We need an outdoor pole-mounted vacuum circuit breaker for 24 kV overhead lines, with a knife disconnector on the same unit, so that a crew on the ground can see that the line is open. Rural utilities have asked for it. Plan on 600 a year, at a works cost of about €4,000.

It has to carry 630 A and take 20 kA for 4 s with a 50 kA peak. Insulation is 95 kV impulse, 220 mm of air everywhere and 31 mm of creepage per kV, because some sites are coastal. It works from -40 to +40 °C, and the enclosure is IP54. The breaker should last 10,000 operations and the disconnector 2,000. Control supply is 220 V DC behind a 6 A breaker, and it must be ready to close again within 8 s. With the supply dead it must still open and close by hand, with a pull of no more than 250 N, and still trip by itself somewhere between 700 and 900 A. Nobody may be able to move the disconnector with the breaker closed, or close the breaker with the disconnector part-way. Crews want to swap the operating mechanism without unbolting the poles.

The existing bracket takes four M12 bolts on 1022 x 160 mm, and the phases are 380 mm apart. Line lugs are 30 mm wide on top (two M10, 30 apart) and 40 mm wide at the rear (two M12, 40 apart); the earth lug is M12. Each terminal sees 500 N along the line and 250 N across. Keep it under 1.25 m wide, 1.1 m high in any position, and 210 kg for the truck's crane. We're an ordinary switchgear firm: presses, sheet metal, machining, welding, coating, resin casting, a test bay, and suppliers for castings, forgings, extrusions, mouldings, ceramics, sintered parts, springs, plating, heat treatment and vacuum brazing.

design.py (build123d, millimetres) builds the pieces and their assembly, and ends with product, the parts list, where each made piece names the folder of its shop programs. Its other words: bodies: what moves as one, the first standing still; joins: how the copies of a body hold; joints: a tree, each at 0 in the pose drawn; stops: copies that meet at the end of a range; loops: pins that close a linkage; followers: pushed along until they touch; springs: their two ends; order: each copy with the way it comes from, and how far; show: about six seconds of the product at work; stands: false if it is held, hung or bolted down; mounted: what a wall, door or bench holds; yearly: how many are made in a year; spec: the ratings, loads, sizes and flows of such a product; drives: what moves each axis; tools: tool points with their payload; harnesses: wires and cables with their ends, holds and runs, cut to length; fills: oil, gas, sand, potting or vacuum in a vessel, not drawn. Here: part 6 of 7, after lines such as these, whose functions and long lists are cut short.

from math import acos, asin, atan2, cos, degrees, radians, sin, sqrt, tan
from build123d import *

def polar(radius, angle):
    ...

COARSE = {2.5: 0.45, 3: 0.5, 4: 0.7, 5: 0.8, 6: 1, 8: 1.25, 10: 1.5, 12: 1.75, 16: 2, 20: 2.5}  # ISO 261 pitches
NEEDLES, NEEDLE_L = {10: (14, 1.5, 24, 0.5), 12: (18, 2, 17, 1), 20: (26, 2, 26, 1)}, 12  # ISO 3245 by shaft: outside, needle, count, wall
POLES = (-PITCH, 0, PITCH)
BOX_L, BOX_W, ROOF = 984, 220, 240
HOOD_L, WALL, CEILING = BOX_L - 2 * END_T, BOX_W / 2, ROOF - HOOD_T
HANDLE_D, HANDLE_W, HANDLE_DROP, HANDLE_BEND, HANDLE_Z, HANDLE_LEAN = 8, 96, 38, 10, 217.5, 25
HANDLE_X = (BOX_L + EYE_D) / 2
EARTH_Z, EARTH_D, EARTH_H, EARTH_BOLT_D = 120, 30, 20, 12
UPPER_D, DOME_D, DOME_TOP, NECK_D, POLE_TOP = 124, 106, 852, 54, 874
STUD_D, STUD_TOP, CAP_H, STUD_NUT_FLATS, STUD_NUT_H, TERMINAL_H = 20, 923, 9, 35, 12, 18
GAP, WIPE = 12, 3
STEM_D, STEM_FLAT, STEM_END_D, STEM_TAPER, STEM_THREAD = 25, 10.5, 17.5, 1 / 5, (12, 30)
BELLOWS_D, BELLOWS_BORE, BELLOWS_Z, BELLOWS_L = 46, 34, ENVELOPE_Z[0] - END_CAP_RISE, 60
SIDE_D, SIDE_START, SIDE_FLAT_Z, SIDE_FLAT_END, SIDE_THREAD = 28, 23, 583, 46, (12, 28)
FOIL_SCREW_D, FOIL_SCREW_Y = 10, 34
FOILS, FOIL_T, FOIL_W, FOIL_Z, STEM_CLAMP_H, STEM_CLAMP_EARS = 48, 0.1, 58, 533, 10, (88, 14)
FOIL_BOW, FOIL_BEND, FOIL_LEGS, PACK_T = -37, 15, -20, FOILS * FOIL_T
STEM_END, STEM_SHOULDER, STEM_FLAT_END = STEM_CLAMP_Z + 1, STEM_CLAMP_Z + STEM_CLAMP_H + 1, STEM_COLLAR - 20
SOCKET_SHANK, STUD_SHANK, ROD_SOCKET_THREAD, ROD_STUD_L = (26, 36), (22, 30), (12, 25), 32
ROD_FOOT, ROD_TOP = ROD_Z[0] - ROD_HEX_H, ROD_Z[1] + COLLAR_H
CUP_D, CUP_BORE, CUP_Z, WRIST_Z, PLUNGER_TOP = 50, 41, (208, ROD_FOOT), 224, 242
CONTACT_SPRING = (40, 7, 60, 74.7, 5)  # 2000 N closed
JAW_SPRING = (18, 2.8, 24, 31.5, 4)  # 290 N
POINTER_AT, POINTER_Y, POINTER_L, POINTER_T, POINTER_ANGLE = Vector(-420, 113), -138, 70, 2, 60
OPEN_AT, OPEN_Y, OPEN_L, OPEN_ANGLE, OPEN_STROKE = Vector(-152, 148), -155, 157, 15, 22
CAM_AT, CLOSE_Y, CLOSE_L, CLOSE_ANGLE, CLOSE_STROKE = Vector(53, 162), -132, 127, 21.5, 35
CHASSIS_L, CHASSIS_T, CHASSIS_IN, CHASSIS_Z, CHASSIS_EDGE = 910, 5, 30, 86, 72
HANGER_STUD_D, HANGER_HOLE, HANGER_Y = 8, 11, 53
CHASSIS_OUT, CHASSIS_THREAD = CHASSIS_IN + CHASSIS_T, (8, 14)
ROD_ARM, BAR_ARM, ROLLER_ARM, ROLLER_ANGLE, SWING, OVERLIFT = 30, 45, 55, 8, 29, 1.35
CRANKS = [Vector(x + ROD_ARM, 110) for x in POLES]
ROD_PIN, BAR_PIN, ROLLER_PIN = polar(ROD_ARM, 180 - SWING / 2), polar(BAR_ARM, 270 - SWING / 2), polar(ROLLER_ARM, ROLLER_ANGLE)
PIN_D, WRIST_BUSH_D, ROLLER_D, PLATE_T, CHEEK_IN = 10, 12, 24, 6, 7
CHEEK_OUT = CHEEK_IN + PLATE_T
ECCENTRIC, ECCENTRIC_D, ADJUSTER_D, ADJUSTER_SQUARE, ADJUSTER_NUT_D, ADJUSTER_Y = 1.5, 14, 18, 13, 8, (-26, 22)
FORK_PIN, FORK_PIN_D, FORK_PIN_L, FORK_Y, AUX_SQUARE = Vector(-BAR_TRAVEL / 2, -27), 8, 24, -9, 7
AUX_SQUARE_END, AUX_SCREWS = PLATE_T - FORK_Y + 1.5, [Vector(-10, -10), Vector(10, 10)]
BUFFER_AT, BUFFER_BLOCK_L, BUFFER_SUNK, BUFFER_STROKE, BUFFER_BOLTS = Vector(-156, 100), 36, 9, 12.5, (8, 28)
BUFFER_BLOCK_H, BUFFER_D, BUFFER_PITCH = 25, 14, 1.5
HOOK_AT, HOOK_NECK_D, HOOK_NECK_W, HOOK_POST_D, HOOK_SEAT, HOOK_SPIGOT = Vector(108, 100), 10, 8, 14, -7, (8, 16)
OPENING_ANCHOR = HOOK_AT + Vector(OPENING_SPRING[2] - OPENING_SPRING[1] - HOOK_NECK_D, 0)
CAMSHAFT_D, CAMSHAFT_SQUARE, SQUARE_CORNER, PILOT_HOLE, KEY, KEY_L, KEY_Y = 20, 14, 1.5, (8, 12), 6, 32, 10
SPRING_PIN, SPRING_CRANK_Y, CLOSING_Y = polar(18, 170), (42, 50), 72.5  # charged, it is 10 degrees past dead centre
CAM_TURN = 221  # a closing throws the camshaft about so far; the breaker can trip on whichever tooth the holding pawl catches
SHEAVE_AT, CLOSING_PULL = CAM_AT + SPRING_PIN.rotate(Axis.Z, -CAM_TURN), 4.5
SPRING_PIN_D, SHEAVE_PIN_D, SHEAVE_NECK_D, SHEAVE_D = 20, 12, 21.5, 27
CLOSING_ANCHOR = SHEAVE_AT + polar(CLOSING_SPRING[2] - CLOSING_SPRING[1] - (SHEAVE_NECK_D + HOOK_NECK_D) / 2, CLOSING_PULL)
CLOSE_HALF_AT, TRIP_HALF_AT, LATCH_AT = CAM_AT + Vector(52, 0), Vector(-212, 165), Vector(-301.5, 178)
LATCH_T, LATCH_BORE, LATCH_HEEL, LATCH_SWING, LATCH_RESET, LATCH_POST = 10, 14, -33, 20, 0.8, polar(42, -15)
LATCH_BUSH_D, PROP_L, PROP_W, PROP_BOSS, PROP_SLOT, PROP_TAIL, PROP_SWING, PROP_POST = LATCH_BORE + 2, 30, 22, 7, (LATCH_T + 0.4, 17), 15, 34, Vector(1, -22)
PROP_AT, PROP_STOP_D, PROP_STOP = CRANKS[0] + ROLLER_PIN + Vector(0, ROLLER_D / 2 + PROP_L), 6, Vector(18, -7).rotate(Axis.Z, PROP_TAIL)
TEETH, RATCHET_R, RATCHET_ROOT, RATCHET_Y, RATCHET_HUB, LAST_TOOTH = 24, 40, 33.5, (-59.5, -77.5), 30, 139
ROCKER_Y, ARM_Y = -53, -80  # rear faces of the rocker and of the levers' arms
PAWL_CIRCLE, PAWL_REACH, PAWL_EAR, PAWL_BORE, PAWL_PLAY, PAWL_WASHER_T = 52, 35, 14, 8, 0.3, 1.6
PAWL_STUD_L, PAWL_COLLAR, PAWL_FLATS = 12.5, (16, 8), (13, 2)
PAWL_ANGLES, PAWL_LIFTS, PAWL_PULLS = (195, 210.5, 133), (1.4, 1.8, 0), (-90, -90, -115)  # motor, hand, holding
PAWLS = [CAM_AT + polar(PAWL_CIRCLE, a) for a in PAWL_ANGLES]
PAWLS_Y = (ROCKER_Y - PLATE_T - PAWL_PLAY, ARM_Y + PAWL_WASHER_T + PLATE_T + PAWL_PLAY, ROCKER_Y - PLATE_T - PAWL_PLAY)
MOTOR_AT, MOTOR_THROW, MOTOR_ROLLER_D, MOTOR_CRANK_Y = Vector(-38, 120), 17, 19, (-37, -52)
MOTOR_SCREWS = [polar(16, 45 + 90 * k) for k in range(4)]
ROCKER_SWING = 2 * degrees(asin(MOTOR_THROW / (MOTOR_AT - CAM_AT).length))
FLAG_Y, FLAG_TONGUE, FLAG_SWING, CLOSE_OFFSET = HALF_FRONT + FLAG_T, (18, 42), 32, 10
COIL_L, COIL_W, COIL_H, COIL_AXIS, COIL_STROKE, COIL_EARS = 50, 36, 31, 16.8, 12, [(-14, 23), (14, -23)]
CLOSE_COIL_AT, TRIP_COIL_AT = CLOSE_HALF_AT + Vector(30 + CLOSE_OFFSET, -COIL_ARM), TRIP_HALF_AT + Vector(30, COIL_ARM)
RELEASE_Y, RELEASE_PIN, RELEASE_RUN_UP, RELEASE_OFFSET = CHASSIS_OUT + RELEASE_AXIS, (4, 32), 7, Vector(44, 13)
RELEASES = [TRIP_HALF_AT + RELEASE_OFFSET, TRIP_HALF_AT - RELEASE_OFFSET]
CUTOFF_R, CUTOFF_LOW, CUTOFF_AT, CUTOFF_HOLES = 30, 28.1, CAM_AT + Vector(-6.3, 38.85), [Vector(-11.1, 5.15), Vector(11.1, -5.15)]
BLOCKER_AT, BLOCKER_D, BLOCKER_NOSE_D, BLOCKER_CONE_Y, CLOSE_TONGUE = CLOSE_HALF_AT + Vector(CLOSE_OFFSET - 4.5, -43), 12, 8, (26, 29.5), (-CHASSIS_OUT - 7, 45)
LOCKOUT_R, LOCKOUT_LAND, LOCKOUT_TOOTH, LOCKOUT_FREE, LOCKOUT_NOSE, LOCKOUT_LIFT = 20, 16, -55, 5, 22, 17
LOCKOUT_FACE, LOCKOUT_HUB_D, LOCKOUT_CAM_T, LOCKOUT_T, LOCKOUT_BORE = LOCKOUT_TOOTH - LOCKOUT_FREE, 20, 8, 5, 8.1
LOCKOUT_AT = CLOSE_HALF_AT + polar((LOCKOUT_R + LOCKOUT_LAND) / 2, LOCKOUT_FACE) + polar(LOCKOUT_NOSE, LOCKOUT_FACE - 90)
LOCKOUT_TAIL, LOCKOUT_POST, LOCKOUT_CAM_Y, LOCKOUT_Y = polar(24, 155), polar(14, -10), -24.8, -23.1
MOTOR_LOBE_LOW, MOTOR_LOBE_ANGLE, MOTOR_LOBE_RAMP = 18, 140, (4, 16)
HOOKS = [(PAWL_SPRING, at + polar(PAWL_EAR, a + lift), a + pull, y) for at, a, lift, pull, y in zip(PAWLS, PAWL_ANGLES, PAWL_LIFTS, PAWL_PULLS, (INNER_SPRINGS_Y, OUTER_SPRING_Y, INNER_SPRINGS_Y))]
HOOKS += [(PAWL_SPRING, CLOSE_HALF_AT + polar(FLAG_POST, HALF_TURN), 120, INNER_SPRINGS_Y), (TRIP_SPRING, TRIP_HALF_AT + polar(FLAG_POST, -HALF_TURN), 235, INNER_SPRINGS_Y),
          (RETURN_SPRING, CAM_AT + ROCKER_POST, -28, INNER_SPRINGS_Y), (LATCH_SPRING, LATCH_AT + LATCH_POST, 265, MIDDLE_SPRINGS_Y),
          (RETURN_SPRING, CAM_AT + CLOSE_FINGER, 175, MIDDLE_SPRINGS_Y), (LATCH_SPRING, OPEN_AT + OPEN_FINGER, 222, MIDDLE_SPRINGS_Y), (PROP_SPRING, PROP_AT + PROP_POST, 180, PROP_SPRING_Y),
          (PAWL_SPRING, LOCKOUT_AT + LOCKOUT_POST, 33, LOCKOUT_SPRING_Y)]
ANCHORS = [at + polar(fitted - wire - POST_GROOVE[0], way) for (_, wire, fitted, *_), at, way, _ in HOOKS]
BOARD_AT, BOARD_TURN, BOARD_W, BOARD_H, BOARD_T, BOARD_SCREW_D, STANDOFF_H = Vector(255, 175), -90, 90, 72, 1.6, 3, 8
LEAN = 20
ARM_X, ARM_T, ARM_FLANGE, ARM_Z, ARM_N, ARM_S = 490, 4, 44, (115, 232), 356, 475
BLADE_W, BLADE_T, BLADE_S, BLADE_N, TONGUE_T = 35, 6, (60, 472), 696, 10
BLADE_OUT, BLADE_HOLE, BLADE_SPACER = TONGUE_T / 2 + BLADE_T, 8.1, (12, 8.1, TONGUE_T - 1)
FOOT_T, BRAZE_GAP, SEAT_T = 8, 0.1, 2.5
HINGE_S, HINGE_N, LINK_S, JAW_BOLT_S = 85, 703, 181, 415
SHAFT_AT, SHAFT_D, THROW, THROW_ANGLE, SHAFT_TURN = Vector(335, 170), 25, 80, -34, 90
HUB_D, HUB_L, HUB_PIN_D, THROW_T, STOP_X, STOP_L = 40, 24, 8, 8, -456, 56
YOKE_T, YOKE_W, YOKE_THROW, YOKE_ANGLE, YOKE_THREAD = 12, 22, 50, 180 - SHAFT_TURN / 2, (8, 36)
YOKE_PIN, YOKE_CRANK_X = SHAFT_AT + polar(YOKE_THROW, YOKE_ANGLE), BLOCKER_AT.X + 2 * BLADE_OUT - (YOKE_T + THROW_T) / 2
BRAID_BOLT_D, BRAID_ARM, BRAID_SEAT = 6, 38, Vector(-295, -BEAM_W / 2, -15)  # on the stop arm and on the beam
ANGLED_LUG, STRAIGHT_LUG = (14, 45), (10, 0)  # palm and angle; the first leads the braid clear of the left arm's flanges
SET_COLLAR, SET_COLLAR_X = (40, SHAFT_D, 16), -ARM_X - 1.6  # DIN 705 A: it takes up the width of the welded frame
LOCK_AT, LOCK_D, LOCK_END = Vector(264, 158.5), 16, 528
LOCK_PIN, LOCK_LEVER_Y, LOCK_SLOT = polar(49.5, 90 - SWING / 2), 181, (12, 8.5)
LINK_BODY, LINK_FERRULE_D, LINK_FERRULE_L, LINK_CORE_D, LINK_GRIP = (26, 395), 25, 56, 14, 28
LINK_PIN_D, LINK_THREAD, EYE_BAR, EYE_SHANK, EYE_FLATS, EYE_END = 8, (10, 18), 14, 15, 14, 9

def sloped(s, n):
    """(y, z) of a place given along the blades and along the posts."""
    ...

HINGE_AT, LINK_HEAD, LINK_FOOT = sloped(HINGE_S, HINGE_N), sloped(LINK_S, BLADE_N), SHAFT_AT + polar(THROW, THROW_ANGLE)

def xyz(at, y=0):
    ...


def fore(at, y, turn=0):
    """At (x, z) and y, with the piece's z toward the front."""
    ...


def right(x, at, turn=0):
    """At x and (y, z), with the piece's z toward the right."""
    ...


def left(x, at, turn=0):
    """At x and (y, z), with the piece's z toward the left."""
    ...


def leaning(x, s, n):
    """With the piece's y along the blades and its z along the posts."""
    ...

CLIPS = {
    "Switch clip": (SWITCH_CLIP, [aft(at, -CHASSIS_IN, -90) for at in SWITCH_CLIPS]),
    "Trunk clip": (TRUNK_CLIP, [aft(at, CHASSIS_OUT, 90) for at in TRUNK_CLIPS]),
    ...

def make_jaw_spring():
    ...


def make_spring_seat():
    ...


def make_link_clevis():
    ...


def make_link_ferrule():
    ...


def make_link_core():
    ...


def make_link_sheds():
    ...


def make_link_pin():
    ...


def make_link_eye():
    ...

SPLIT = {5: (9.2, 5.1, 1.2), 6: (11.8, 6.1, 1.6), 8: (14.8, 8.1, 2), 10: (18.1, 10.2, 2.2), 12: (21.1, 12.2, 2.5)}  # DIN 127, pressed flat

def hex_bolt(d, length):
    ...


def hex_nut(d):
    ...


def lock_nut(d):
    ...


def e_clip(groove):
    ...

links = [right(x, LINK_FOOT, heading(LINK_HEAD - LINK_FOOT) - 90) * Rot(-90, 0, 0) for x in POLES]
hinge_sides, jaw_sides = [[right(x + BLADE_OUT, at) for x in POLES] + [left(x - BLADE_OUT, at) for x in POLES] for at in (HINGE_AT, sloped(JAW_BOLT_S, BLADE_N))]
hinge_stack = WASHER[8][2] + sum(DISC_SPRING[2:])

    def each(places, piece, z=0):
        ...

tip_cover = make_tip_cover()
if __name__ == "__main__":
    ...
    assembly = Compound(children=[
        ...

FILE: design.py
        *each(hinge_sides[:3], hex_bolt(8, 40), hinge_stack),  # Hinge bolt
        *each(hinge_sides[3:], lock_nut(8), hinge_stack),  # Hinge nut
        *each(jaw_sides, make_jaw_spring()),  # Jaw spring
        *each(jaw_sides, make_spring_seat(), JAW_SPRING[2]),  # Spring seat
        *each(jaw_sides[:3], hex_bolt(8, 90), JAW_SPRING[2] + SEAT_T),  # Jaw bolt
        *each(jaw_sides[3:], lock_nut(8), JAW_SPRING[2] + SEAT_T),  # Jaw nut
        leaning(POLES[0], JAW_BOLT_S, BLADE_N) * tip_cover,  # Red tip cover-1
        leaning(POLES[1], JAW_BOLT_S, BLADE_N) * tip_cover,  # Green tip cover-1
        leaning(POLES[2], JAW_BOLT_S, BLADE_N) * tip_cover,  # Yellow tip cover-1
        *each(links, make_link_clevis()),  # Link clevis
        *each(links, make_link_core(), LINK_BODY[0] + LINK_FERRULE_L - LINK_GRIP),  # Link core
        *each(links, make_link_ferrule(), LINK_BODY[1]),  # Link ferrule
        *each(links, make_link_sheds()),  # Link sheds
        *each(links, hex_nut(10), LINK_BODY[1]),  # Link nut
        *each(links, make_link_eye(), LINK_BODY[1]),  # Link eye
        *each([right(x + BLADE_OUT, at) for at in (LINK_FOOT, LINK_HEAD) for x in POLES] + [right(YOKE_CRANK_X + THROW_T / 2, YOKE_PIN)], make_link_pin()),  # Link pin
        *each([left(x - BLADE_OUT, at) for at in (LINK_FOOT, LINK_HEAD) for x in POLES] + [left(BLOCKER_AT.X - YOKE_T / 2, YOKE_PIN), fore(PROP_AT, -PROP_W / 2)], e_clip(6), 0.1),  # Link clip
    ])


# ---- Product
def made(material, finish, *names):
    return {name: {"folder": name.lower().replace(" ", "_"), "material": material, "finish": finish} for name in names}


def unit(name, material, finish, grams):
    return {"bought": name, "material": material, "finish": finish, "grams": grams}


def stainless(name):
    return {"bought": name, "material": "stainless steel 304", "finish": "stainless steel"}


def thread(male, d, start, end, pitch=None):
    """A thread between two heights on the piece's axis, or between two points."""
    start, end = [p if isinstance(p, list) else [0, 0, p] for p in (start, end)]
    return {"male": male, "d": d, "pitch": pitch or COARSE[d], "from": start, "to": end}


def copies(name, *numbers):
    return [f"{name}-{k}" for k in numbers]


def run(name, first, last):
    return copies(name, *range(first, last + 1))


def set_of(k, *names):
    return [f"{name}-{k}" for name in names]


PAINT, RESIN, RUBBER, SILVER, ZINC = "#c4c5c9 paint", "#9b9b9b plastic", "#a0a0a0 rubber", "silver", "zinc steel"
PHASES = (1, 2, 3)
TIP_COVERS = ("Red tip cover", "Green tip cover", "Yellow tip cover")
UNDER_ROOF = run("Roof pad", 1, 12) + run("Locating pin", 1, 2) + run("Chassis stud", 1, 8)
REAR_STUDS, FRONT_STUDS = run("Clip stud", 1, 11), run("Clip stud", 12, 13)
CRANK_SHAFTS = ("Crank shaft-1", "Crank shaft-2", "Tanged crank shaft-1")
ROLLER_PINS = ("Roller pin-1", "Long roller pin-1")
COIL_CASES, PLUNGERS = [run(f"Solenoid {part}", 1, 2) + run(f"Release {part}", 1, 2) for part in ("case", "plunger")]
MOTOR = "planetary gear motor 42 mm, 220 V DC 55 W, 110 rpm, 2.7 N m"
SOLENOID = "push solenoid with return spring, frame 50 x 36 x 31, stroke 12, 40 N, impulse coil 220 V DC 1 A"
RELEASE = "overcurrent release, push solenoid, frame 66 x 60 x 50, stroke 12, 40 N over the last 5; AC coil of 360 turns, 0.85 ohm, for 5 A continuous, 100 A for 1 s; pick-up set to 5 A"
CUTOFF = "snap-action microswitch, size V3, plunger, separate make and break contacts with magnetic blow-out, 5 A 250 V DC, tabs 4.8"
LEADED = "snap-action microswitch, size V3, plunger, break contact with magnetic blow-out, 5 A 250 V DC, two potted leads 0.75 mm2 x 500"
AUXILIARY = "rotary auxiliary switch, 3 double-break contacts, 10 A, breaks 2 A at 220 V DC"
BUFFER = "industrial shock absorber M14 x 1.5, stroke 12.5, 20 N m"
SOCKET = "flanged circular socket with screw cap, 14 pins, 500 V 10 A, IP67, with potted leads of 1.5 and 2.5 mm2"

# Pins, cam, ratchet and catches are greased for life with a grease for -40 C
# Screws up to M5, the stop screw, cover bolts, roller screw, pawl nut and lever nuts have a locking and sealing patch to DIN 267-28, which their names leave out
pieces = {
    **made("mild steel S235", PAINT, "Hood", "Rear wall", "End plate", "Long rim", "Short rim", "Roof pad", "Locating pin", "Stud pad", "Lifting lug", "Handle eye", "Nameplate bracket", "Position bracket", "Wall boss", "Socket ring", "Cover",
           "Right arm", "Left arm", "Arm foot", "Cross beam", "Bearing sleeve", "Interlock guide", "Crank hub", "Link crank", "Yoke crank", "Stop arm", "Stop plate", "Disc hub", "Handle disc"),
    **made("structural steel S355", PAINT, "Handle", "Interlock sector"),
    **made("aluminium 5052-H32", "black paint", "Nameplate"),
    **made("aluminium 5052-H32", "white paint", "Position plate", "Lever tag"),
    **made("aluminium 5052-H32", "aluminium", "Trip flag"),  # light, so that the shock of a closing doesn't turn it
    **made("stainless steel 304", "#f5c014 paint", "Pointer"),
    **made("stainless steel 304", "stainless steel", "Earth boss", "Opening lever", "Closing lever", "Lever hub", "Pointer shaft", "Interlock rod", "Blocking rod",
           "End shield", "Arc shield", "Bellows shield", "Cap washer", "Link pin", "Jaw spring", "Spring seat"),
    **made("stainless steel 420", "stainless steel", "Opening shaft", "Closing shaft", "Interlock shaft"),  # tempered bar: they carry up to 39 N m, too much for 304
    **made("nickel alloy Kovar", "nickel", "End cap"),  # it shrinks with the alumina as the braze cools
    **made("stainless steel 316L", "stainless steel", "Bellows"),
    **made("bronze CuSn12", "bronze", "Wall bush"),
    **made("phosphor bronze", "bronze", "Pointer fork"),
    **made("rubber EPDM", "black rubber", "Socket gasket", "Bush gasket"),
    **made("foam", "black rubber", "Cover gasket"),  # closed-cell EPDM
    **made("cast epoxy", RESIN, "Pole body", "CT spider"),
    **made("cast epoxy", "white plastic", "Drive rod"),
    **made("ceramic Al2O3", "white", "Envelope"),
    **made("copper-chromium contact", "copper", "Fixed contact", "Moving contact"),
    **made("copper OFHC", SILVER, "Fixed stem", "Moving stem"),
    **made("copper ETP", "copper", "CT shield", "Shield tail"),
    **made("laminated busbar copper", SILVER, "Foil link"),
    **made("copper ETP", SILVER, "Stem clamp", "Side conductor", "Top terminal", "Hinge foot", "Hinge bracket", "Blade", "Left blade", "Line pad", "Jaw tongue"),
    **made("copper winding", "copper", "CT winding"),
    **made("grain-oriented electrical steel", "blue epoxy paint", "CT core"),
    **made("brass C360", "brass", "Base insert", "Rod stud", "Rod socket", "Interlock coupling"),
    **made("brass C360", "nickel", "Stud nut", "Blade spacer", "Middle spacer", "Gasket spacer"),
    **made("acetal (POM)", "white plastic", "Stem guide", "Cup guide", "Cutoff cam"),
    **made("mild steel S235", ZINC, "Front plate", "Rear plate", "Spacer", "Grooved spacer", "Lever stop", "Buffer block", "Cam sleeve", "Latch sleeve", "Closing flag", "Post fitting", "Link clevis", "Link ferrule", "Interlock lever", "Yoke"),
    **made("structural steel S355", ZINC, "Disconnector shaft", "Crank cheek", "Rear cheek", "Crank shaft", "Tanged crank shaft", "Drive bar", "Push link", "Rocker", "Closing arm", "Opening arm", "Lever finger", "Interlock pin",
           "Lockout cam", "Lockout lever"),
    **made("steel C45", ZINC, "Spring cup", "Spring plunger", "Motor crank", "Fork pin", "Hook post", "Link eye", "Bearing housing", "Spring sheave"),
    **made("bolt steel 23MnB4", ZINC, "Spring post"),
    **made("alloy steel 42CrMo4", "blackened steel", "Spring anchor", "Wrist pin", "Crank pin", "Eccentric pin", "Pawl pin", "Hand pawl pin", "Pawl stud", "Prop pin", "Latch axle", "Closing half shaft", "Trip half shaft"),
    **made("case-hardening steel 16MnCr5", "blackened steel", "Camshaft", "Spring crank", "Closing cam", "Ratchet wheel", "Pawl", "Trip latch", "Latch prop", "Roller", "Roller pin", "Long roller pin", "Motor roller"),
    **made("spring steel", "blackened steel", "Contact spring", "Closing spring", "Opening spring", "Latch spring", "Prop spring", "Trip spring", "Return spring", "Pawl spring"),
    **made("FR4", "green plastic", "Control board"),
    **made("pultruded GRP", "#c9cf9a plastic", "Post core", "Link core", "Lead tube"),
    **made("silicone HTV", RUBBER, "Post sheds", "Link sheds", "Cushion"),
    **{name: {"folder": "tip_cover", "material": "ASA", "finish": f"{colour} plastic"} for name, colour in zip(TIP_COVERS, ("#d3281e", "#1fa545", "#fdbb1c"))},
    **{name: stainless(size) for name, size in {
        "Bush screw": "ISO7045 M3x8", "Bush washer": "ISO7089 M3", "Socket screw": "ISO4762 M4x8", "Earth bolt": "ISO4017 M12x20", "Cover bolt": "ISO4017 M6x12", "Pointer screw": "ISO7045 M5x10",
        "Lever washer": "ISO7089 M10", "Lever nut": "DIN1587 M10", "Terminal bolt": "ISO4017 M6x25", "Terminal nut": "ISO7040 M6", "Guide washer": "ISO7089 M4", "Guide nut": "ISO10511 M4", "Foil screw": "ISO4762 M10x25",
        "Post bolt": "ISO4017 M8x20", "Braid bolt": "ISO4017 M6x10", "Bracket bolt": "ISO4017 M12x35", "Collar screw": "ISO4026 M8x8", "Yoke nut": "ISO4032 M8",
        "Hinge washer": "ISO7089 M8", "Hinge bolt": "ISO4017 M8x40", "Hinge nut": "ISO7040 M8", "Jaw bolt": "ISO4017 M8x90", "Jaw nut": "ISO7040 M8", "Link nut": "ISO4032 M10", "Link clip": "DIN6799 6"}.items()},

    **{name: {"bought": size} for name, size in {
        "Shaft O-ring": "ORING 11x2", "Interlock O-ring": "ORING 22x2", "Base O-ring": "ORING 190x3", "Sheave washer": "ISO7089 M12", "Pole bolt": "ISO4017 M12x30", "Cup screw": "ISO4762 M12x30",
        "Shaft circlip": "DIN6799 12", "Chassis bolt": "ISO4017 M8x16", "Pawl nut": "ISO4032 M8", "Pawl washer": "ISO7089 M8", "Stop screw": "ISO10642 M8x16",
        "Flag washer": "ISO7089 M6", "Crank clip": "DIN6799 8", "Half shaft clip": "DIN6799 8", "Pawl clip": "DIN6799 6", "Arm clip": "DIN6799 6", "Flag nut": "ISO7040 M6",
        "Clip nut": "ISO7040 M6", "Clip screw": "ISO7045 M5x6", "Cup guide screw": "ISO4762 M3x6", "Earth screw": "ISO4762 M5x8", "Board screw": "ISO4762 M3x6", "Eccentric washer": "ISO7089 M8", "Eccentric nut": "ISO7040 M8", "Stop dowel": "ISO2338 6x22",
        "Auxiliary screw": "ISO4762 M4x12", "Cutoff screw": "ISO4762 M3x16", "Motor screw": "ISO10642 M4x12", "Motor set screw": "ISO4026 M5x8", "Solenoid screw": "ISO4762 M4x6", "Strip screw": "ISO4762 M2.5x8"}.items()},
    **{name: {**unit("blind rivet 2.4 x 6, dome head", "aluminium", "aluminium", 0.1), "set": True} for name in ("Plate rivet", "Tag rivet")},
    **{name: unit(f"conical spring washer DIN 6796 M{d}", "stainless spring steel 301", "stainless steel", grams)
       for name, d, grams in (("Post washer", 8, 3), ("Foil washer", 10, 6.5), ("Stem washer", 12, 12), ("Bracket washer", 12, 12), ("Earth washer", 12, 12))},
    **{name: unit(f"spring lock washer M{d}, DIN 127 B, {SPLIT[d][1]} x {SPLIT[d][0]} x {SPLIT[d][2]}", material, finish, grams) for name, d, material, finish, grams in (
        ("Lug washer", 5, "spring steel", ZINC, 0.4), ("Braid washer", 6, "stainless spring steel 301", "stainless steel", 0.9),
        ("Chassis washer", 8, "spring steel", ZINC, 1.6), ("Lock washer", 10, "stainless spring steel 301", "blackened steel", 2.6), ("Pole washer", 12, "spring steel", ZINC, 4.3), ("Cup washer", 12, "spring steel", ZINC, 4.3))},
    **{name: {**unit(f"serrated flange nut M{d}, A2, DIN 6923", "stainless steel 304", "stainless steel", grams), "threads": [thread(False, d, 0, d)]}
       for name, d, grams in (("Braid nut", 6, 3.8), ("Screen nut", 6, 3.8), ("Bonding nut", 6, 3.8), ("Chassis nut", 8, 7.6), ("Frame nut", 12, 22))},
    "Guide stud": unit("weld stud ISO 13918 M4 x 10", "stainless steel 304", "stainless steel", 0.9),
    "Chassis stud": unit("weld stud ISO 13918 M8 x 16", "mild steel S235", "copper", 5.5),
    "Wrist bush": unit("wrapped composite bush 10 x 12 x 12", "steel-backed bronze and PTFE", "bronze", 3),
    "Latch bush": unit("wrapped composite bush 14 x 16 x 10", "steel-backed bronze and PTFE", "bronze", 3.5),
    "Braid lug": unit("tubular cable lug M6, 16 mm2", "tinned copper", "tin", 8),
    "Angled lug": unit(f"tubular cable lug M6, 16 mm2, angled {ANGLED_LUG[1]} degrees", "tinned copper", "tin", 8),
    "Grommet": unit("rubber grommet 22 x 17 for a 5 mm panel", "rubber EPDM", "black rubber", 3),
    "Rod grommet": unit("rubber grommet 18 x 12 for a 3 mm panel", "rubber EPDM", "black rubber", 2),
    "Motor plug": unit("rubber grommet, blind, for a 50 mm hole, 3 mm panel", "rubber EPDM", "black rubber", 16),
    **{name: unit(f"P-clip {bore} mm, band 12 wide, rubber-lined stainless steel, M{screw}", "stainless steel and rubber", "stainless steel", 4 + bore // 4) for name, ((bore, _, screw), _) in CLIPS.items()},
    "Clip stud": unit("weld stud ISO 13918 M6 x 10", "mild steel S235", "copper", 1.5),
    "Braid stud": unit("weld stud ISO 13918 M6 x 10, A2", "stainless steel 304", "stainless steel", 1.5),
    "Earth lug": unit("insulated ring terminal M5, 2.5 mm2", "tinned copper", "tin", 1),
    "Screen lug": unit("insulated ring terminal M6, 1.5 mm2", "tinned copper", "tin", 1),
    "Bonding lug": unit("insulated ring terminal M6, 2.5 mm2", "tinned copper", "tin", 1),
    "Board standoff": unit("hexagon standoff M3 x 8, male-female", "brass", "nickel", 1.6),
    "Pointer washer": unit("large washer ISO 7093 M5", "stainless steel 304", "stainless steel", 1.4),
    "Hinge disc spring": unit("disc spring DIN 2093 A16", "stainless spring steel 301", "stainless steel", 1),
    "Frame stud": unit("projection weld stud DIN 34817 M12 x 35", "stainless steel 304", "stainless steel", 35),
    "Sheave circlip": {**unit("external circlip DIN 471 12 x 1", "spring steel", "blackened steel", 0.5), "flexible": True},
    "Rocker circlip": {**unit("external circlip DIN 471 30 x 1.5", "spring steel", "blackened steel", 3.3), "flexible": True},
    "Interlock circlip": unit("E-clip, radial retaining ring DIN 6799 19", "stainless spring steel 301", "stainless steel", 5.8),
    "Set collar": unit("set collar DIN 705 A 25, A2", "stainless steel 304", "stainless steel", 93),
    "Ratchet pin": unit("spring pin ISO 8752 6 x 30", "spring steel", "blackened steel", 4),
    "Lockout pin": unit("spring pin ISO 8752 3 x 20", "spring steel", "blackened steel", 0.7),
    "Release pin": unit("spring pin ISO 8752 4 x 32", "spring steel", "blackened steel", 1.9),
    "Hub pin": unit("spring pin ISO 8752 8 x 40", "stainless spring steel 301", "stainless steel", 9),
    "Cam key": unit("parallel key DIN 6885 A 6 x 6 x 32", "steel C45", "steel", 9),
    "Roller screw": unit("shoulder screw ISO 7379 8 x 10, M6", "steel", "blackened steel", 11),
    "Crank bush": unit("flanged composite bush 16 x 18 x 12", "steel-backed bronze and PTFE", "bronze", 6),
    **{f"{place} {part}": unit(f"drawn cup needle bearing HK{shaft}{NEEDLE_L}, {shaft} x {NEEDLES[shaft][0]} x {NEEDLE_L}", material, "bright steel", grams)
       for place, shaft, cup, cage in (("Cam", CAMSHAFT_D, 7.7, 6.3), ("Sheave", SHEAVE_PIN_D, 5.5, 4.5))
       for part, material, grams in (("bearing", "case-hardened sheet steel", cup), ("needles", "bearing steel 100Cr6 needles in a steel cage", cage))},
    **{f"Roller {part}": unit(f"drawn cup needle bearing, full complement, {PIN_D} x {NEEDLES[PIN_D][0]} x {NEEDLE_L}", material, "bright steel", grams)
       for part, material, grams in (("bearing", "case-hardened sheet steel", 2.64), ("needles", "bearing steel 100Cr6", 3.2))},
    **{name: unit("flanged composite bush 10 x 12 x 7", "steel-backed bronze and PTFE", "bronze", 3) for name in ("Pointer bush", "Half shaft bush")},
    "Frame bush": unit("flanged polymer bush 25 x 28 x 21.5", "acetal (POM)", "light grey plastic", 5),
    "Guide bush": unit("polymer sleeve bush 16 x 18 x 25", "acetal (POM)", "light grey plastic", 1.9),
    "Breather": unit("press-in sintered breather 5 x 4", "stainless steel 316", "blackened steel", 0.4),
    "Getter": unit("zirconium getter ring 38 x 28", "nickel alloy 200", "steel", 3),
    "CT lead": unit("screened cable 2 x 1.5 mm2, PTFE", "copper and PTFE", "black plastic", 18),
    "Control socket": unit(SOCKET, "PA6-GF30 and brass", "#dc6449 plastic", 110),
    "Socket cap": unit(SOCKET, "PA6-GF30", "#dc6449 plastic", 30),
    "Terminal strip": unit("plug-in terminal strip for panel mounting, 12 poles 5.08, screw flanges, 2.5 mm2 or twin ferrule 2 x 1.5, 320 V, 12 A", "PA6 and brass", "green plastic", 27),
    "CT terminal": unit("push-button terminal block, 4 poles of 4 entries, poles 3 and 4 bridged, 2.5 mm2, 500 V, 24 A", "PA66 and copper", "light grey plastic", 30),
    "Motor case": unit(MOTOR, "steel and zinc", "steel", 690),
    "Motor shaft": unit(MOTOR, "steel C45", "steel", 12),
    "Solenoid case": unit(SOLENOID, "steel and copper wire", ZINC, 207),
    "Solenoid plunger": unit(SOLENOID, "nickel-plated steel", "steel", 48),
    "Release case": unit(RELEASE, "steel and copper wire", ZINC, 880),
    "Release plunger": unit(RELEASE, "nickel-plated steel", "steel", 225),
    **{f"{place} {part}": unit(name, "pbt", finish, grams) for place, name in (("Cutoff", CUTOFF), ("Blocking", LEADED), ("Motor", LEADED))
       for part, finish, grams in (("switch", "black plastic", 6.1), ("button", "red plastic", 0.1))},
    "Auxiliary switch": unit(AUXILIARY, "pbt", "black plastic", 50),
    "Auxiliary rotor": unit(AUXILIARY, "acetal (POM)", "white plastic", 4),
    "Buffer body": unit(BUFFER, "steel", "blackened steel", 57),
    "Buffer rod": unit(BUFFER, "hardened steel", "chrome", 7.2),
    "Buffer nut": unit("panel nut M14 x 1.5", "steel", ZINC, 4),
}
for name, threads in {
    "Earth boss": [thread(False, EARTH_BOLT_D, 0, EARTH_H)],
    "Fixed stem": [thread(True, STUD_D, POLE_TOP + 5, STUD_TOP)],
    "Stud nut": [thread(False, STUD_D, 0, STUD_NUT_H)],
    "Top terminal": [thread(False, STUD_D, 0, TERMINAL_H)],
    "Moving stem": [thread(False, STEM_THREAD[0], STEM_END, STEM_END + STEM_THREAD[1])],
    "Rod stud": [thread(True, STEM_THREAD[0], ROD_TOP + 4, ROD_TOP + ROD_STUD_L)],
    "Pawl stud": [thread(True, PAWL_BORE, -PAWL_STUD_L, 2 - CHASSIS_T)],
    "Eccentric pin": [thread(True, ADJUSTER_NUT_D, ADJUSTER_Y[0], -CHEEK_OUT - 1.5)],
    "Blocking rod": [thread(True, YOKE_THREAD[0], YOKE_PIN.X + YOKE_W / 2 - YOKE_THREAD[1] + 3, YOKE_PIN.X + YOKE_W / 2)],
    "Yoke": [thread(False, YOKE_THREAD[0], [-YOKE_W / 2, 0, YOKE_T / 2], [YOKE_W / 2, 0, YOKE_T / 2])],
    "Set collar": [thread(False, 8, [SHAFT_D / 2, 0, SET_COLLAR[2] / 2], [SET_COLLAR[0] / 2, 0, SET_COLLAR[2] / 2])],
    "Link eye": [thread(True, LINK_THREAD[0], -EYE_SHANK, EYE_SHANK - 3)],
    "Link ferrule": [thread(False, LINK_THREAD[0], -LINK_THREAD[1], 0)],
    "Guide stud": [thread(True, 4, 2, 10)],
    "Frame stud": [thread(True, 12, 4, 35)],
    "Roller screw": [thread(True, 6, -11, 0)],
    "Clip stud": [thread(True, 6, 1, 10)],
    "Chassis stud": [thread(True, HANGER_STUD_D, 2.5, 16)],
    "Braid stud": [thread(True, BRAID_BOLT_D, 1, 10)],
    "Board standoff": [thread(True, BOARD_SCREW_D, -6, 0), thread(False, BOARD_SCREW_D, STANDOFF_H - 6, STANDOFF_H)],
    "Buffer block": [thread(False, BUFFER_D, [0, 0, 0], [BUFFER_BLOCK_L, 0, 0], BUFFER_PITCH)],
    "Buffer body": [thread(True, BUFFER_D, -3, -63.4, BUFFER_PITCH)],
    "Buffer nut": [thread(False, BUFFER_D, 0, 5, BUFFER_PITCH)],
    "Control socket": [thread(True, 45, 6, 24, 1.5)],
    "Socket cap": [thread(False, 45, 0, 22, 1.5)],
    "Motor case": [thread(False, 4, [at.X, at.Y, 0], [at.X, at.Y, -8]) for at in MOTOR_SCREWS],
    "Auxiliary switch": [thread(False, 4, [at.X, at.Y, 0], [at.X, at.Y, 10]) for at in AUX_SCREWS],
}.items():
    pieces[name]["threads"] = threads

bodies = {
    "frame": [],
    **{f"crank {k}": [CRANK_SHAFTS[k - 1], *set_of(k, "Crank cheek", "Rear cheek", "Crank pin", "Crank clip", "Eccentric pin", "Eccentric washer", "Eccentric nut")] for k in PHASES},
    "bar": ["Drive bar-1", "Fork pin-1", "Hook post-1"],
    **{f"push link {k}": set_of(k, "Push link", "Wrist bush") for k in PHASES},
    **{f"plunger {k}": set_of(k, "Spring plunger", "Wrist pin") for k in PHASES},
    **{f"rod {k}": set_of(k, "Spring cup", "Cup washer", "Cup screw", "Rod socket", "Drive rod", "Rod stud", "Stem washer", "Stem clamp", "Moving stem", "Bellows shield", "Moving contact") for k in PHASES},
    "pointer": set_of(1, "Pointer shaft", "Pointer", "Pointer washer", "Pointer screw", "Pointer fork", "Auxiliary rotor", "Shaft O-ring", "Shaft circlip"),
    "opening lever": set_of(1, "Opening shaft", "Opening lever", "Lever hub", "Opening arm", "Arm clip", "Lever finger", "Lock washer", "Lever nut", "Lever tag") + set_of(2, "Shaft O-ring", "Shaft circlip") + copies("Tag rivet", 1, 2),
    "closing lever": set_of(1, "Closing shaft", "Closing lever", "Closing arm", "Lever washer", "Hand pawl pin", "Pawl washer") + set_of(2, "Lever hub", "Lever finger", "Lever nut", "Lever tag", "Arm clip", "Pawl clip")
    + set_of(3, "Shaft O-ring", "Shaft circlip") + copies("Tag rivet", 3, 4) + ["Spring post-9"],
    "camshaft": set_of(1, "Camshaft", "Cam key", "Closing cam", "Cam sleeve", "Cutoff cam", "Spring crank", "Ratchet wheel", "Ratchet pin", "Rocker circlip",
                       "Spring sheave", "Sheave bearing", "Sheave needles", "Sheave washer", "Sheave circlip"),
    "rocker": ["Rocker-1", "Pawl pin-1", "Pawl clip-1", *copies("Spring post", 6, 8)],
    "motor pawl": set_of(1, "Pawl", "Spring post"),
    "hand pawl": set_of(2, "Pawl", "Spring post"),
    "holding pawl": set_of(3, "Pawl", "Spring post"),
    "motor": set_of(1, "Motor shaft", "Motor crank", "Motor set screw", "Motor roller", "Roller screw"),
    "closing half shaft": ["Closing half shaft-1", "Closing flag-1", "Flag washer-1", "Flag nut-1", *run("Half shaft clip", 1, 2), "Spring post-4", "Lockout cam-1", "Lockout pin-1"],
    "lockout lever": ["Lockout lever-1", "Spring post-19"],
    "motor button": ["Motor button-1"],
    "trip half shaft": ["Trip half shaft-1", "Trip flag-1", "Flag washer-2", "Flag nut-2", *run("Half shaft clip", 3, 4), "Spring post-5", "Release pin-1"],
    "trip latch": ["Trip latch-1", "Latch bush-1", "Stop dowel-1", "Spring post-7"],
    "latch prop": ["Latch prop-1", "Spring post-17", "Prop pin-1", "Link clip-8"],
    **{f"solenoid {k}": [plunger] for k, plunger in enumerate(PLUNGERS, 1)},
    "buffer": ["Buffer rod-1"],
    "cutoff": ["Cutoff button-1"],
    "interlock": ["Interlock rod-1"],
    "blocking rod": set_of(1, "Blocking rod", "Yoke", "Yoke nut"),
    "blocking button": ["Blocking button-1"],
    "disconnector": set_of(1, "Disconnector shaft", "Set collar", "Collar screw", "Yoke crank", "Stop arm", "Disc hub", "Interlock sector", "Handle disc", "Angled lug", "Braid washer", "Braid bolt")
    + run("Crank hub", 1, 5) + run("Hub pin", 1, 5) + run("Link crank", 1, 3) + set_of(7, "Link pin", "Link clip"),
    **{f"link {k}": set_of(k, "Link clevis", "Link core", "Link ferrule", "Link sheds", "Link nut", "Link eye", "Link pin", "Link clip") for k in PHASES},
    **{f"blade {k}": set_of(k, "Blade", "Left blade", "Middle spacer", "Hinge bolt", "Hinge nut", "Jaw bolt", "Jaw nut", "Blade spacer") + set_of(k + 3, "Link pin", "Link clip") + [f"{TIP_COVERS[k - 1]}-1"]
       + [c for n in (k, k + 3) for c in set_of(n, "Hinge washer", "Hinge disc spring", "Jaw spring", "Spring seat") + set_of(n + 6, "Hinge disc spring")] for k in PHASES},
    "right handle": ["Handle-1"],
    "left handle": ["Handle-2"],
}
for k, pin in enumerate(ROLLER_PINS, 1):
    bodies[f"crank {k}"] += set_of(k, "Roller", "Roller bearing", "Roller needles") + [pin, f"Crank clip-{k + 3}"]
bodies["crank 3"] += set_of(1, "Interlock coupling", "Interlock shaft", "Interlock O-ring", "Interlock circlip", "Interlock lever", "Interlock pin") + ["Lever washer-2", "Lever nut-3"]


def joined(how, base, *others):
    return [[other, base, how] for other in others]


joins = [  # seams are MAG welds, and studs are stud-welded; the interrupters are brazed under vacuum
    *joined("weld", "Hood-1", "Rear wall-1", *run("End plate", 1, 2), "Long rim-2", *run("Lifting lug", 1, 4), *run("Wall boss", 1, 3), "Position bracket-1", "Socket ring-1"),
    *joined("weld", "Hood-1", *UNDER_ROOF, *FRONT_STUDS),
    *joined("weld", "Rear wall-1", *run("End plate", 1, 2), "Long rim-1", "Bearing sleeve-3", *run("Stud pad", 1, 2), *REAR_STUDS),
    *joined("weld", "Stud pad-1", "End plate-1", *run("Frame stud", 3, 4)), *joined("weld", "Stud pad-2", "End plate-2", *run("Frame stud", 1, 2)),
    *joined("weld", "End plate-1", "Short rim-1", "Nameplate bracket-1", *run("Handle eye", 1, 2)),
    *joined("weld", "End plate-2", "Short rim-2", "Earth boss-1", *run("Handle eye", 3, 4)),
    *joined("weld", "Right arm-1", "Arm foot-1", "Cross beam-1", "Bearing sleeve-1", "Interlock guide-1"),
    *joined("weld", "Left arm-1", "Arm foot-2", "Cross beam-1", "Bearing sleeve-2", "Stop plate-1"), *joined("weld", "Cross beam-1", *run("Braid stud", 1, 2), *run("Lifting lug", 5, 6)),
    *joined("weld", "Handle disc-1", "Disconnector shaft-1", "Disc hub-1"), ["Interlock sector-1", "Disc hub-1", "weld"],
    ["Stop arm-1", "Crank hub-4", "weld"], ["Lever finger-1", "Opening arm-1", "weld"], ["Lever finger-2", "Closing arm-1", "weld"], ["Interlock pin-1", "Interlock lever-1", "weld"],
    ["Yoke crank-1", "Crank hub-5", "weld"], ["Lever hub-1", "Opening lever-1", "weld"], ["Lever hub-2", "Closing lever-1", "weld"],
    ["Breather-1", "Hood-1", "press"], ["Breather-2", "Cover-1", "press"], ["Hook post-1", "Drive bar-1", "press"], *joined("press", "Trip latch-1", "Latch bush-1", "Stop dowel-1"),
    *joined("press", "Rear plate-1", *run("Crank bush", 1, 3), *copies("Half shaft bush", 2, 4), "Bearing housing-1", "Latch axle-1"),
    *joined("press", "Front plate-1", *run("Crank bush", 4, 6), "Bearing housing-2", "Pointer bush-1", *copies("Half shaft bush", 1, 3), *run("Spring post", 10, 16), *copies("Spring post", 18, 20), "Pawl pin-2"),
    ["Lockout pin-1", "Lockout cam-1", "press"], ["Release pin-1", "Trip half shaft-1", "press"], ["Interlock circlip-1", "Interlock shaft-1", "snap"],
    *joined("press", "Rocker-1", "Pawl pin-1", *copies("Spring post", 6, 8)),
    *joined("press", "Closing arm-1", "Hand pawl pin-1", "Spring post-9"),
    *[[f"Spring post-{k}", base, "press"] for k, base in ((1, "Pawl-1"), (2, "Pawl-2"), (3, "Pawl-3"), (4, "Closing flag-1"), (5, "Trip flag-1"), (7, "Trip latch-1"), (17, "Latch prop-1"))],
    *[[f"Frame bush-{k}", f"Bearing sleeve-{k}", "press"] for k in (1, 2, 3)], *joined("press", "Interlock guide-1", *run("Guide bush", 1, 2)),
    *[[f"Hub pin-{k}", f"Crank hub-{k}", "press"] for k in range(1, 6)],
    ["Ratchet pin-1", "Ratchet wheel-1", "press"], ["Spring crank-1", "Camshaft-1", "weld"], ["Fork pin-1", "Drive bar-1", "press"],
    *[[f"{cup}-{k}", f"{seat}-{k}", "press"] for cup, seat in (("Cam bearing", "Bearing housing"), ("Roller bearing", "Roller")) for k in (1, 2)], ["Sheave bearing-1", "Spring sheave-1", "press"],
]
for k in PHASES:
    joins += [
        *joined("weld", CRANK_SHAFTS[k - 1], *set_of(k, "Crank cheek", "Rear cheek")), [f"Link crank-{k}", f"Crank hub-{k}", "weld"],
        *joined("braze", f"Envelope-{k}", *copies("End cap", k, k + 3), f"Arc shield-{k}"),
        *joined("braze", f"Fixed stem-{k}", f"End cap-{k + 3}", f"Fixed contact-{k}", f"Getter-{k}"),
        *joined("braze", f"Moving stem-{k}", f"Moving contact-{k}", f"Bellows shield-{k}"),
        [f"Bellows-{k}", f"End cap-{k}", "braze"],  # its other end is brazed to the bellows shield, which moves
        *[[f"Pole body-{k}", insert, "overmould"] for insert in set_of(k, "Cushion", "Fixed stem", "Side conductor", "CT winding", "CT shield", "Shield tail", "CT lead", "Lead tube")
          + copies("End cap", k, k + 3) + copies("CT spider", k, k + 3) + run("Base insert", 4 * k - 3, 4 * k)],
        *[[f"End shield-{n}", f"End cap-{n}", "braze"] for n in (k, k + 3)], *joined("weld", f"End cap-{k}", *run("Guide stud", 3 * k - 2, 3 * k)),
        [f"Cushion-{k}", f"Envelope-{k}", "overmould"],
        [f"CT winding-{k}", f"CT core-{k}", "glue"],  # it is wound on, taped and varnished
        *[join for n in (k, k + 3) for join in joined("glue", f"CT spider-{n}", *set_of(k, "CT winding", "Side conductor"))],
        [f"Shield tail-{k}", f"CT shield-{k}", "solder"],  # its eye is soldered to the lead's screen too
        *[[f"Drive rod-{k}", insert, "overmould"] for insert in set_of(k, "Rod stud", "Rod socket")],
        [f"Wrist bush-{k}", f"Push link-{k}", "press"], [f"Wrist pin-{k}", f"Spring plunger-{k}", "press"], [f"Middle spacer-{k}", f"Left blade-{k}", "press"],
        [f"Stem clamp-{k}", f"Moving stem-{k}", "press"],  # a self-locking cone
        *joined("crimp", f"Post core-{k}", *copies("Post fitting", k, k + 3)),
        *[[f"Post sheds-{k}", insert, "overmould"] for insert in (f"Post core-{k}", *copies("Post fitting", k, k + 3))],
        *joined("crimp", f"Link core-{k}", f"Link clevis-{k}", f"Link ferrule-{k}"),
        *[[f"Link sheds-{k}", insert, "overmould"] for insert in set_of(k, "Link core", "Link clevis", "Link ferrule")],
        [f"Jaw tongue-{k}", f"Line pad-{k}", "solder"], [f"Hinge bracket-{k}", f"Hinge foot-{k}", "solder"],  # silver-brazed by torch
    ]

RIGHT, LEFT, REAR, FRONT, ABOVE, BELOW = [1, 0, 0], [-1, 0, 0], [0, 1, 0], [0, -1, 0], [0, 0, 1], [0, 0, -1]
CLOCKWISE, ANTICLOCKWISE = REAR, FRONT
POST_UP, LINK_UP = [0, *polar(1, 90 - LEAN)][:3], [0, *(LINK_HEAD - LINK_FOOT).normalized()][:3]
POST_DOWN, LINK_DOWN, OFF_BEAM = [-v for v in POST_UP], [-v for v in LINK_UP], [0, *sloped(-1, 0)][:3]
COILS = {"closing coil": xyz(CLOSE_COIL_AT, -CHASSIS_OUT - COIL_AXIS), "trip coil": xyz(TRIP_COIL_AT, -CHASSIS_OUT - COIL_AXIS),
         **{f"overcurrent release {k}": xyz(at, RELEASE_Y) for k, at in enumerate(RELEASES, 1)}}


def joint(kind, moves, at, axis, span=None, on="frame", name=None, **more):
    return {"name": name or moves, "type": kind, "on": on, "moves": moves, "at": at, "axis": axis, **({"range": span} if span else {}), **more}


TRIPPED = {"opening lever": OPEN_STROKE, "trip latch": LATCH_SWING}
OPENED = {**TRIPPED, "breaker": SWING}  # only then do lock-out and interlock let go
CHARGED = 360 - CAM_TURN
CHARGING_STROKES = CHARGED * TEETH // 360  # one tooth for each turn of the motor: 5 seconds
joints = [
    joint("hinge", "opening lever", xyz(OPEN_AT, -WALL), CLOCKWISE, [0, OPEN_STROKE]),
    joint("hinge", "closing lever", xyz(CAM_AT, -WALL), CLOCKWISE, [0, CLOSE_STROKE], after=OPENED),
    joint("hinge", "trip half shaft", xyz(TRIP_HALF_AT), ANTICLOCKWISE, [0, FLAG_SWING]),
    joint("hinge", "closing half shaft", xyz(CLOSE_HALF_AT), CLOCKWISE, [0, FLAG_SWING]),
    joint("hinge", "lockout lever", xyz(LOCKOUT_AT, LOCKOUT_Y - LOCKOUT_T / 2), CLOCKWISE, [0, LOCKOUT_LIFT]),
    joint("slide", "motor button", xyz(CLOSE_HALF_AT + polar(MOTOR_LOBE_LOW + 4, MOTOR_LOBE_ANGLE), 5.15 - CHASSIS_IN), xyz(polar(1, MOTOR_LOBE_ANGLE)), [0, 2.4]),
    *[joint("slide", f"solenoid {k}", at, way, [0, COIL_STROKE], name=name, **more) for k, ((name, at), way, more) in enumerate(zip(COILS.items(), (LEFT, LEFT, LEFT, RIGHT), ({"after": OPENED}, {}, {}, {})), 1)],
    joint("hinge", "trip latch", xyz(LATCH_AT), ANTICLOCKWISE, [-LATCH_RESET, LATCH_SWING], after={"opening lever": OPEN_STROKE}),
    joint("hinge", "latch prop", xyz(PROP_AT), ANTICLOCKWISE, [0, PROP_SWING], on="trip latch"),
    joint("hinge", "camshaft", xyz(CAM_AT), CLOCKWISE, after={"closing lever": CLOSE_STROKE, "breaker": -OVERLIFT}, holds_by=["Pawl-3", "Ratchet wheel-1"]),
    joint("hinge", "motor", xyz(MOTOR_AT, -CHASSIS_IN), CLOCKWISE),
    joint("hinge", "rocker", xyz(CAM_AT, ROCKER_Y - PLATE_T / 2), CLOCKWISE, [0, ROCKER_SWING + 0.5]),
    *[joint("hinge", name, xyz(at, y - PLATE_T / 2), ANTICLOCKWISE, [-6 - lift, 12 - lift], on=on)
      for name, on, at, y, lift in zip(("motor pawl", "hand pawl", "holding pawl"), ("rocker", "closing lever", "frame"), PAWLS, PAWLS_Y, PAWL_LIFTS)],
    joint("slide", "cutoff", [CAM_AT.X, CHASSIS_IN - 5.15, CAM_AT.Y + CUTOFF_R + 4], ABOVE, [CUTOFF_LOW - CUTOFF_R, 0.5]),
    joint("hinge", "crank 2", xyz(CRANKS[1]), ANTICLOCKWISE, [-OVERLIFT, SWING], name="breaker", after=TRIPPED),
    joint("hinge", "crank 1", xyz(CRANKS[0]), ANTICLOCKWISE),
    joint("hinge", "crank 3", xyz(CRANKS[2]), ANTICLOCKWISE),
    joint("hinge", "bar", xyz(CRANKS[1] + BAR_PIN), CLOCKWISE, on="crank 2"),
    joint("slide", "buffer", xyz(BUFFER_AT + Vector(BUFFER_SUNK, 0)), RIGHT, [0, BUFFER_STROKE]),
    joint("hinge", "pointer", xyz(POINTER_AT, -WALL), ANTICLOCKWISE),
    joint("slide", "interlock", [ARM_X - 20, LOCK_AT.X, LOCK_AT.Y], LEFT),
    joint("hinge", "disconnector", [0, SHAFT_AT.X, SHAFT_AT.Y], RIGHT, [0, SHAFT_TURN], after=OPENED, holds_by=["Blade-2", "Hinge bracket-2"]),
    joint("slide", "blocking rod", xyz(BLOCKER_AT), FRONT),
    joint("slide", "blocking button", xyz(BLOCKER_AT + Vector(0, 8), CHASSIS_IN - 5.15), ABOVE, [0, 2.4]),
    joint("hinge", "right handle", [HANDLE_X, 0, HANDLE_Z], ANTICLOCKWISE, slack=True),
    joint("hinge", "left handle", [-HANDLE_X, 0, HANDLE_Z], CLOCKWISE, slack=True),
]
loops = [
    *[{"between": ["bar", f"crank {k}"], "at": xyz(CRANKS[k - 1] + BAR_PIN), "axis": REAR} for k in (1, 3)],
    {"type": "slot", "between": ["pointer", "bar"], "at": xyz(POINTER_AT + FORK_PIN, FORK_Y - PLATE_T / 2), "axis": REAR, "along": xyz(FORK_PIN.normalized())},
    {"type": "slot", "between": ["interlock", "crank 3"], "at": xyz(CRANKS[2] + LOCK_PIN, LOCK_AT.X), "axis": REAR, "along": ABOVE},
    {"type": "slot", "between": ["blocking rod", "disconnector"], "at": [BLOCKER_AT.X, YOKE_PIN.X, YOKE_PIN.Y], "axis": RIGHT, "along": ABOVE},
]
followers = [
    {"joint": "trip half shaft", "between": ["Trip flag-1", "Release pin-1", "Lever finger-1", *PLUNGERS[1:]], "toward": -1},
    {"joint": "closing half shaft", "between": ["Closing flag-1", "Lever finger-2", "Solenoid plunger-1"], "toward": -1},
    {"joint": "lockout lever", "between": ["Lockout lever-1", "Lockout cam-1", "Long roller pin-1"], "toward": -1},
    {"joint": "motor button", "between": ["Motor button-1", "Lockout cam-1"], "toward": -1},
    {"joint": "rocker", "between": ["Rocker-1", "Motor roller-1"], "toward": -1},
    *[{"joint": name, "between": [f"Pawl-{k}", "Ratchet wheel-1"], "toward": -1} for k, name in enumerate(("motor pawl", "hand pawl", "holding pawl"), 1)],
    {"joint": "cutoff", "between": ["Cutoff button-1", "Cutoff cam-1"], "toward": -1},
    {"joint": "blocking button", "between": ["Blocking button-1", "Blocking rod-1"], "toward": -1},
    {"joint": "latch prop", "between": ["Latch prop-1", "Roller-1", "Stop dowel-1"], "toward": -1},
    {"joint": "buffer", "between": ["Buffer rod-1", "Drive bar-1"], "toward": -1},
]
stops = [
    *[{"joint": "opening lever", "at": at, "between": ["Opening arm-1", "Lever stop-1"]} for at in (0, OPEN_STROKE)],
    *[{"joint": "closing lever", "at": at, "between": ["Lever finger-2", "Front plate-1"]} for at in (0, CLOSE_STROKE)],
    *[{"joint": "disconnector", "at": at, "between": ["Stop arm-1", "Stop plate-1"]} for at in (0, SHAFT_TURN)],
    {"joint": "breaker", "at": SWING, "between": ["Drive bar-1", "Buffer block-1"]},
    {"joint": "trip latch", "at": -LATCH_RESET, "between": ["Trip latch-1", "Spacer-1"]},
    {"joint": "latch prop", "at": 0, "between": ["Latch prop-1", "Stop dowel-1"]},
]

springs = [
    {"copy": "Closing spring-1", "from": ["camshaft", xyz(SHEAVE_AT, CLOSING_Y)], "to": ["frame", xyz(CLOSING_ANCHOR, CLOSING_Y)]},
    {"copy": "Opening spring-1", "from": ["bar", xyz(HOOK_AT)], "to": ["frame", xyz(OPENING_ANCHOR)]},
    *[{"copy": copy, "from": [body, xyz(at, y)], "to": [base, xyz(anchor, y)]} for (_, at, _, y), anchor, (copy, body, base) in zip(HOOKS, ANCHORS, (
        ("Pawl spring-1", "motor pawl", "rocker"), ("Pawl spring-2", "hand pawl", "closing lever"), ("Pawl spring-3", "holding pawl", "frame"),
        ("Pawl spring-4", "closing half shaft", "frame"), ("Trip spring-1", "trip half shaft", "frame"), ("Return spring-1", "rocker", "frame"),
        ("Latch spring-1", "trip latch", "frame"), ("Return spring-2", "closing lever", "frame"), ("Latch spring-2", "opening lever", "frame"), ("Prop spring-1", "latch prop", "frame"),
        ("Pawl spring-5", "lockout lever", "frame")))],
]
for k, x, crank in zip(PHASES, POLES, CRANKS):
    joints += [
        joint("hinge", f"push link {k}", xyz(crank + ROD_PIN), CLOCKWISE, on=f"crank {k}"),
        joint("slide", f"plunger {k}", [x, 0, WRIST_Z], BELOW),
        joint("slide", f"rod {k}", [x, 0, ROOF], BELOW, [0, GAP + 0.1], name=f"contact {k}"),
        joint("hinge", f"link {k}", [x, LINK_FOOT.X, LINK_FOOT.Y], RIGHT, on="disconnector"),
        joint("hinge", f"blade {k}", [x, HINGE_AT.X, HINGE_AT.Y], RIGHT, holds_by=[f"Blade-{k}", f"Hinge bracket-{k}"]),
    ]
    loops += [{"between": [f"push link {k}", f"plunger {k}"], "at": [x, 0, WRIST_Z], "axis": REAR}, {"between": [f"link {k}", f"blade {k}"], "at": [x, LINK_HEAD.X, LINK_HEAD.Y], "axis": RIGHT}]
    followers += [{"joint": f"contact {k}", "between": [f"Spring cup-{k}", f"Wrist pin-{k}"], "toward": -1}]
    stops += [{"joint": f"contact {k}", "at": 0, "between": set_of(k, "Moving contact", "Fixed contact")}]
    springs += [
        {"copy": f"Contact spring-{k}", "from": [f"plunger {k}", [x, 0, PLUNGER_TOP]], "to": [f"rod {k}", [x, 0, PLUNGER_TOP + CONTACT_SPRING[2]]]},
        {"copy": f"Bellows-{k}", "from": ["frame", [x, 0, BELLOWS_Z]], "to": [f"rod {k}", [x, 0, BELLOWS_Z + BELLOWS_L]]},
        {"copy": f"Foil link-{k}", "from": ["frame", [x, FOIL_SCREW_Y, SIDE_FLAT_Z - PACK_T / 2]], "to": [f"rod {k}", [x, 12, FOIL_Z + PACK_T / 2]]},
    ]


def put(way, travel, *names):
    return {"put": list(names), "from": way, "travel": travel}


def in_turn(way, travel, *names):
    return [put(way, travel, name) for name in names]


def led(path, *names):
    return {"put": list(names), "path": path}


def formed(how, name):
    return {"put": [name], "in_place": how}


def group(name, first, *more):
    return {"group": name, "steps": [{"put": [first]}, *more]}


def pole_order(k):
    """The interrupter is brazed, cast in with conductor and transformer, and given its drive from below."""
    studs, washers, nuts = [run(f"Guide {name}", 3 * k - 2, 3 * k) for name in ("stud", "washer", "nut")]
    return [
        group(f"lower cap {k}", f"End cap-{k}", put(BELOW, 20, *studs), put(ABOVE, 40, f"End shield-{k}")),
        group(f"fixed end {k}", f"End cap-{k + 3}", *in_turn(BELOW, 120, f"End shield-{k + 3}", f"Fixed stem-{k}", f"Getter-{k}", f"Fixed contact-{k}")),
        group(f"interrupter {k}", f"Moving stem-{k}", put(ABOVE, 20, f"Moving contact-{k}"), *in_turn(BELOW, 200, *set_of(k, "Bellows shield", "Bellows"), f"@lower cap {k}"),
              *in_turn(ABOVE, 200, f"Envelope-{k}", f"Arc shield-{k}", f"@fixed end {k}")),
        group(f"shield {k}", f"CT shield-{k}", put(BELOW, 20, f"Shield tail-{k}")),
        group(f"transformer {k}", f"CT core-{k}", formed("wound", f"CT winding-{k}"), put(FRONT, 80, f"@shield {k}"), put(FRONT, 30, f"CT lead-{k}"),
              put(BELOW, 300, f"Lead tube-{k}"), put(FRONT, 30, f"CT spider-{k}"), put(REAR, 30, f"CT spider-{k + 3}"), put(REAR, 150, f"Side conductor-{k}")),
        group(f"foil {k}", f"Foil link-{k}", put(RIGHT, 80, f"Stem clamp-{k}")),
        group(f"push link {k}", f"Push link-{k}", put(REAR, 20, f"Wrist bush-{k}")),
        group(f"rod {k}", f"Rod stud-{k}", put(BELOW, 40, f"Rod socket-{k}"), formed("poured", f"Drive rod-{k}"), put(ABOVE, 40, f"Stem washer-{k}")),
        group(f"hinge {k}", f"Hinge foot-{k}", put(REAR, 20, f"Hinge bracket-{k}")),
        group(f"pole {k}", f"@interrupter {k}", formed("poured", f"Cushion-{k}"), put(REAR, 100, f"@transformer {k}"),
              put(BELOW, 40, *run("Base insert", 4 * k - 3, 4 * k)), formed("poured", f"Pole body-{k}"),
              put(BELOW, 450, f"Stem guide-{k}"), put(BELOW, 450, *washers), put(BELOW, 450, *nuts),
              *in_turn(BELOW, 450, f"@foil {k}", f"Foil washer-{k}", f"Foil screw-{k}", f"@rod {k}", f"Base O-ring-{k}"),
              *in_turn(BELOW, 130, *set_of(k, "Spring cup", "Cup washer", "Cup screw", "Contact spring", "Spring plunger"), f"@push link {k}"), put(FRONT, 60, f"Wrist pin-{k}"),
              *in_turn(ABOVE, 60, *set_of(k, "Cap washer", "Stud nut", "Top terminal")), put(RIGHT, 40, f"Terminal bolt-{k}"), put(LEFT, 20, f"Terminal nut-{k}"),
              *in_turn(REAR, 100, f"@hinge {k}", *set_of(k, "Bracket washer", "Bracket bolt"))),
    ]


def insulator_order(k):
    return [
        group(f"jaw {k}", f"Line pad-{k}", put(POST_UP, 20, f"Jaw tongue-{k}")),
        group(f"post {k}", f"Post core-{k}", put(POST_DOWN, 40, f"Post fitting-{k}"), put(POST_UP, 40, f"Post fitting-{k + 3}"), formed("poured", f"Post sheds-{k}"),
              put(POST_UP, 20, f"@jaw {k}"), put(POST_UP, 50, *copies("Post washer", 2 * k + 5, 2 * k + 6)), put(POST_UP, 70, *copies("Post bolt", 2 * k + 5, 2 * k + 6))),
        group(f"eye {k}", f"Link eye-{k}", put(LINK_DOWN, 30, f"Link nut-{k}")),
        group(f"link {k}", f"Link core-{k}", put(LINK_DOWN, 40, f"Link clevis-{k}"), put(LINK_UP, 40, f"Link ferrule-{k}"), formed("poured", f"Link sheds-{k}"), put(LINK_UP, 30, f"@eye {k}")),
        group(f"link crank {k}", f"Link crank-{k}", put(RIGHT, 20, f"Crank hub-{k}")),
        group(f"left blade {k}", f"Left blade-{k}", put(RIGHT, 20, f"Middle spacer-{k}")),
        group(f"tip cover {k}", f"{TIP_COVERS[k - 1]}-1", put(RIGHT, 40, f"Blade spacer-{k}")),
    ]


OFF_REAR_WALL, OFF_FRONT_WALL = [[0, -40, 0], [0, 0, -ROOF]], [[0, 20, 0], [0, 0, -ROOF]]
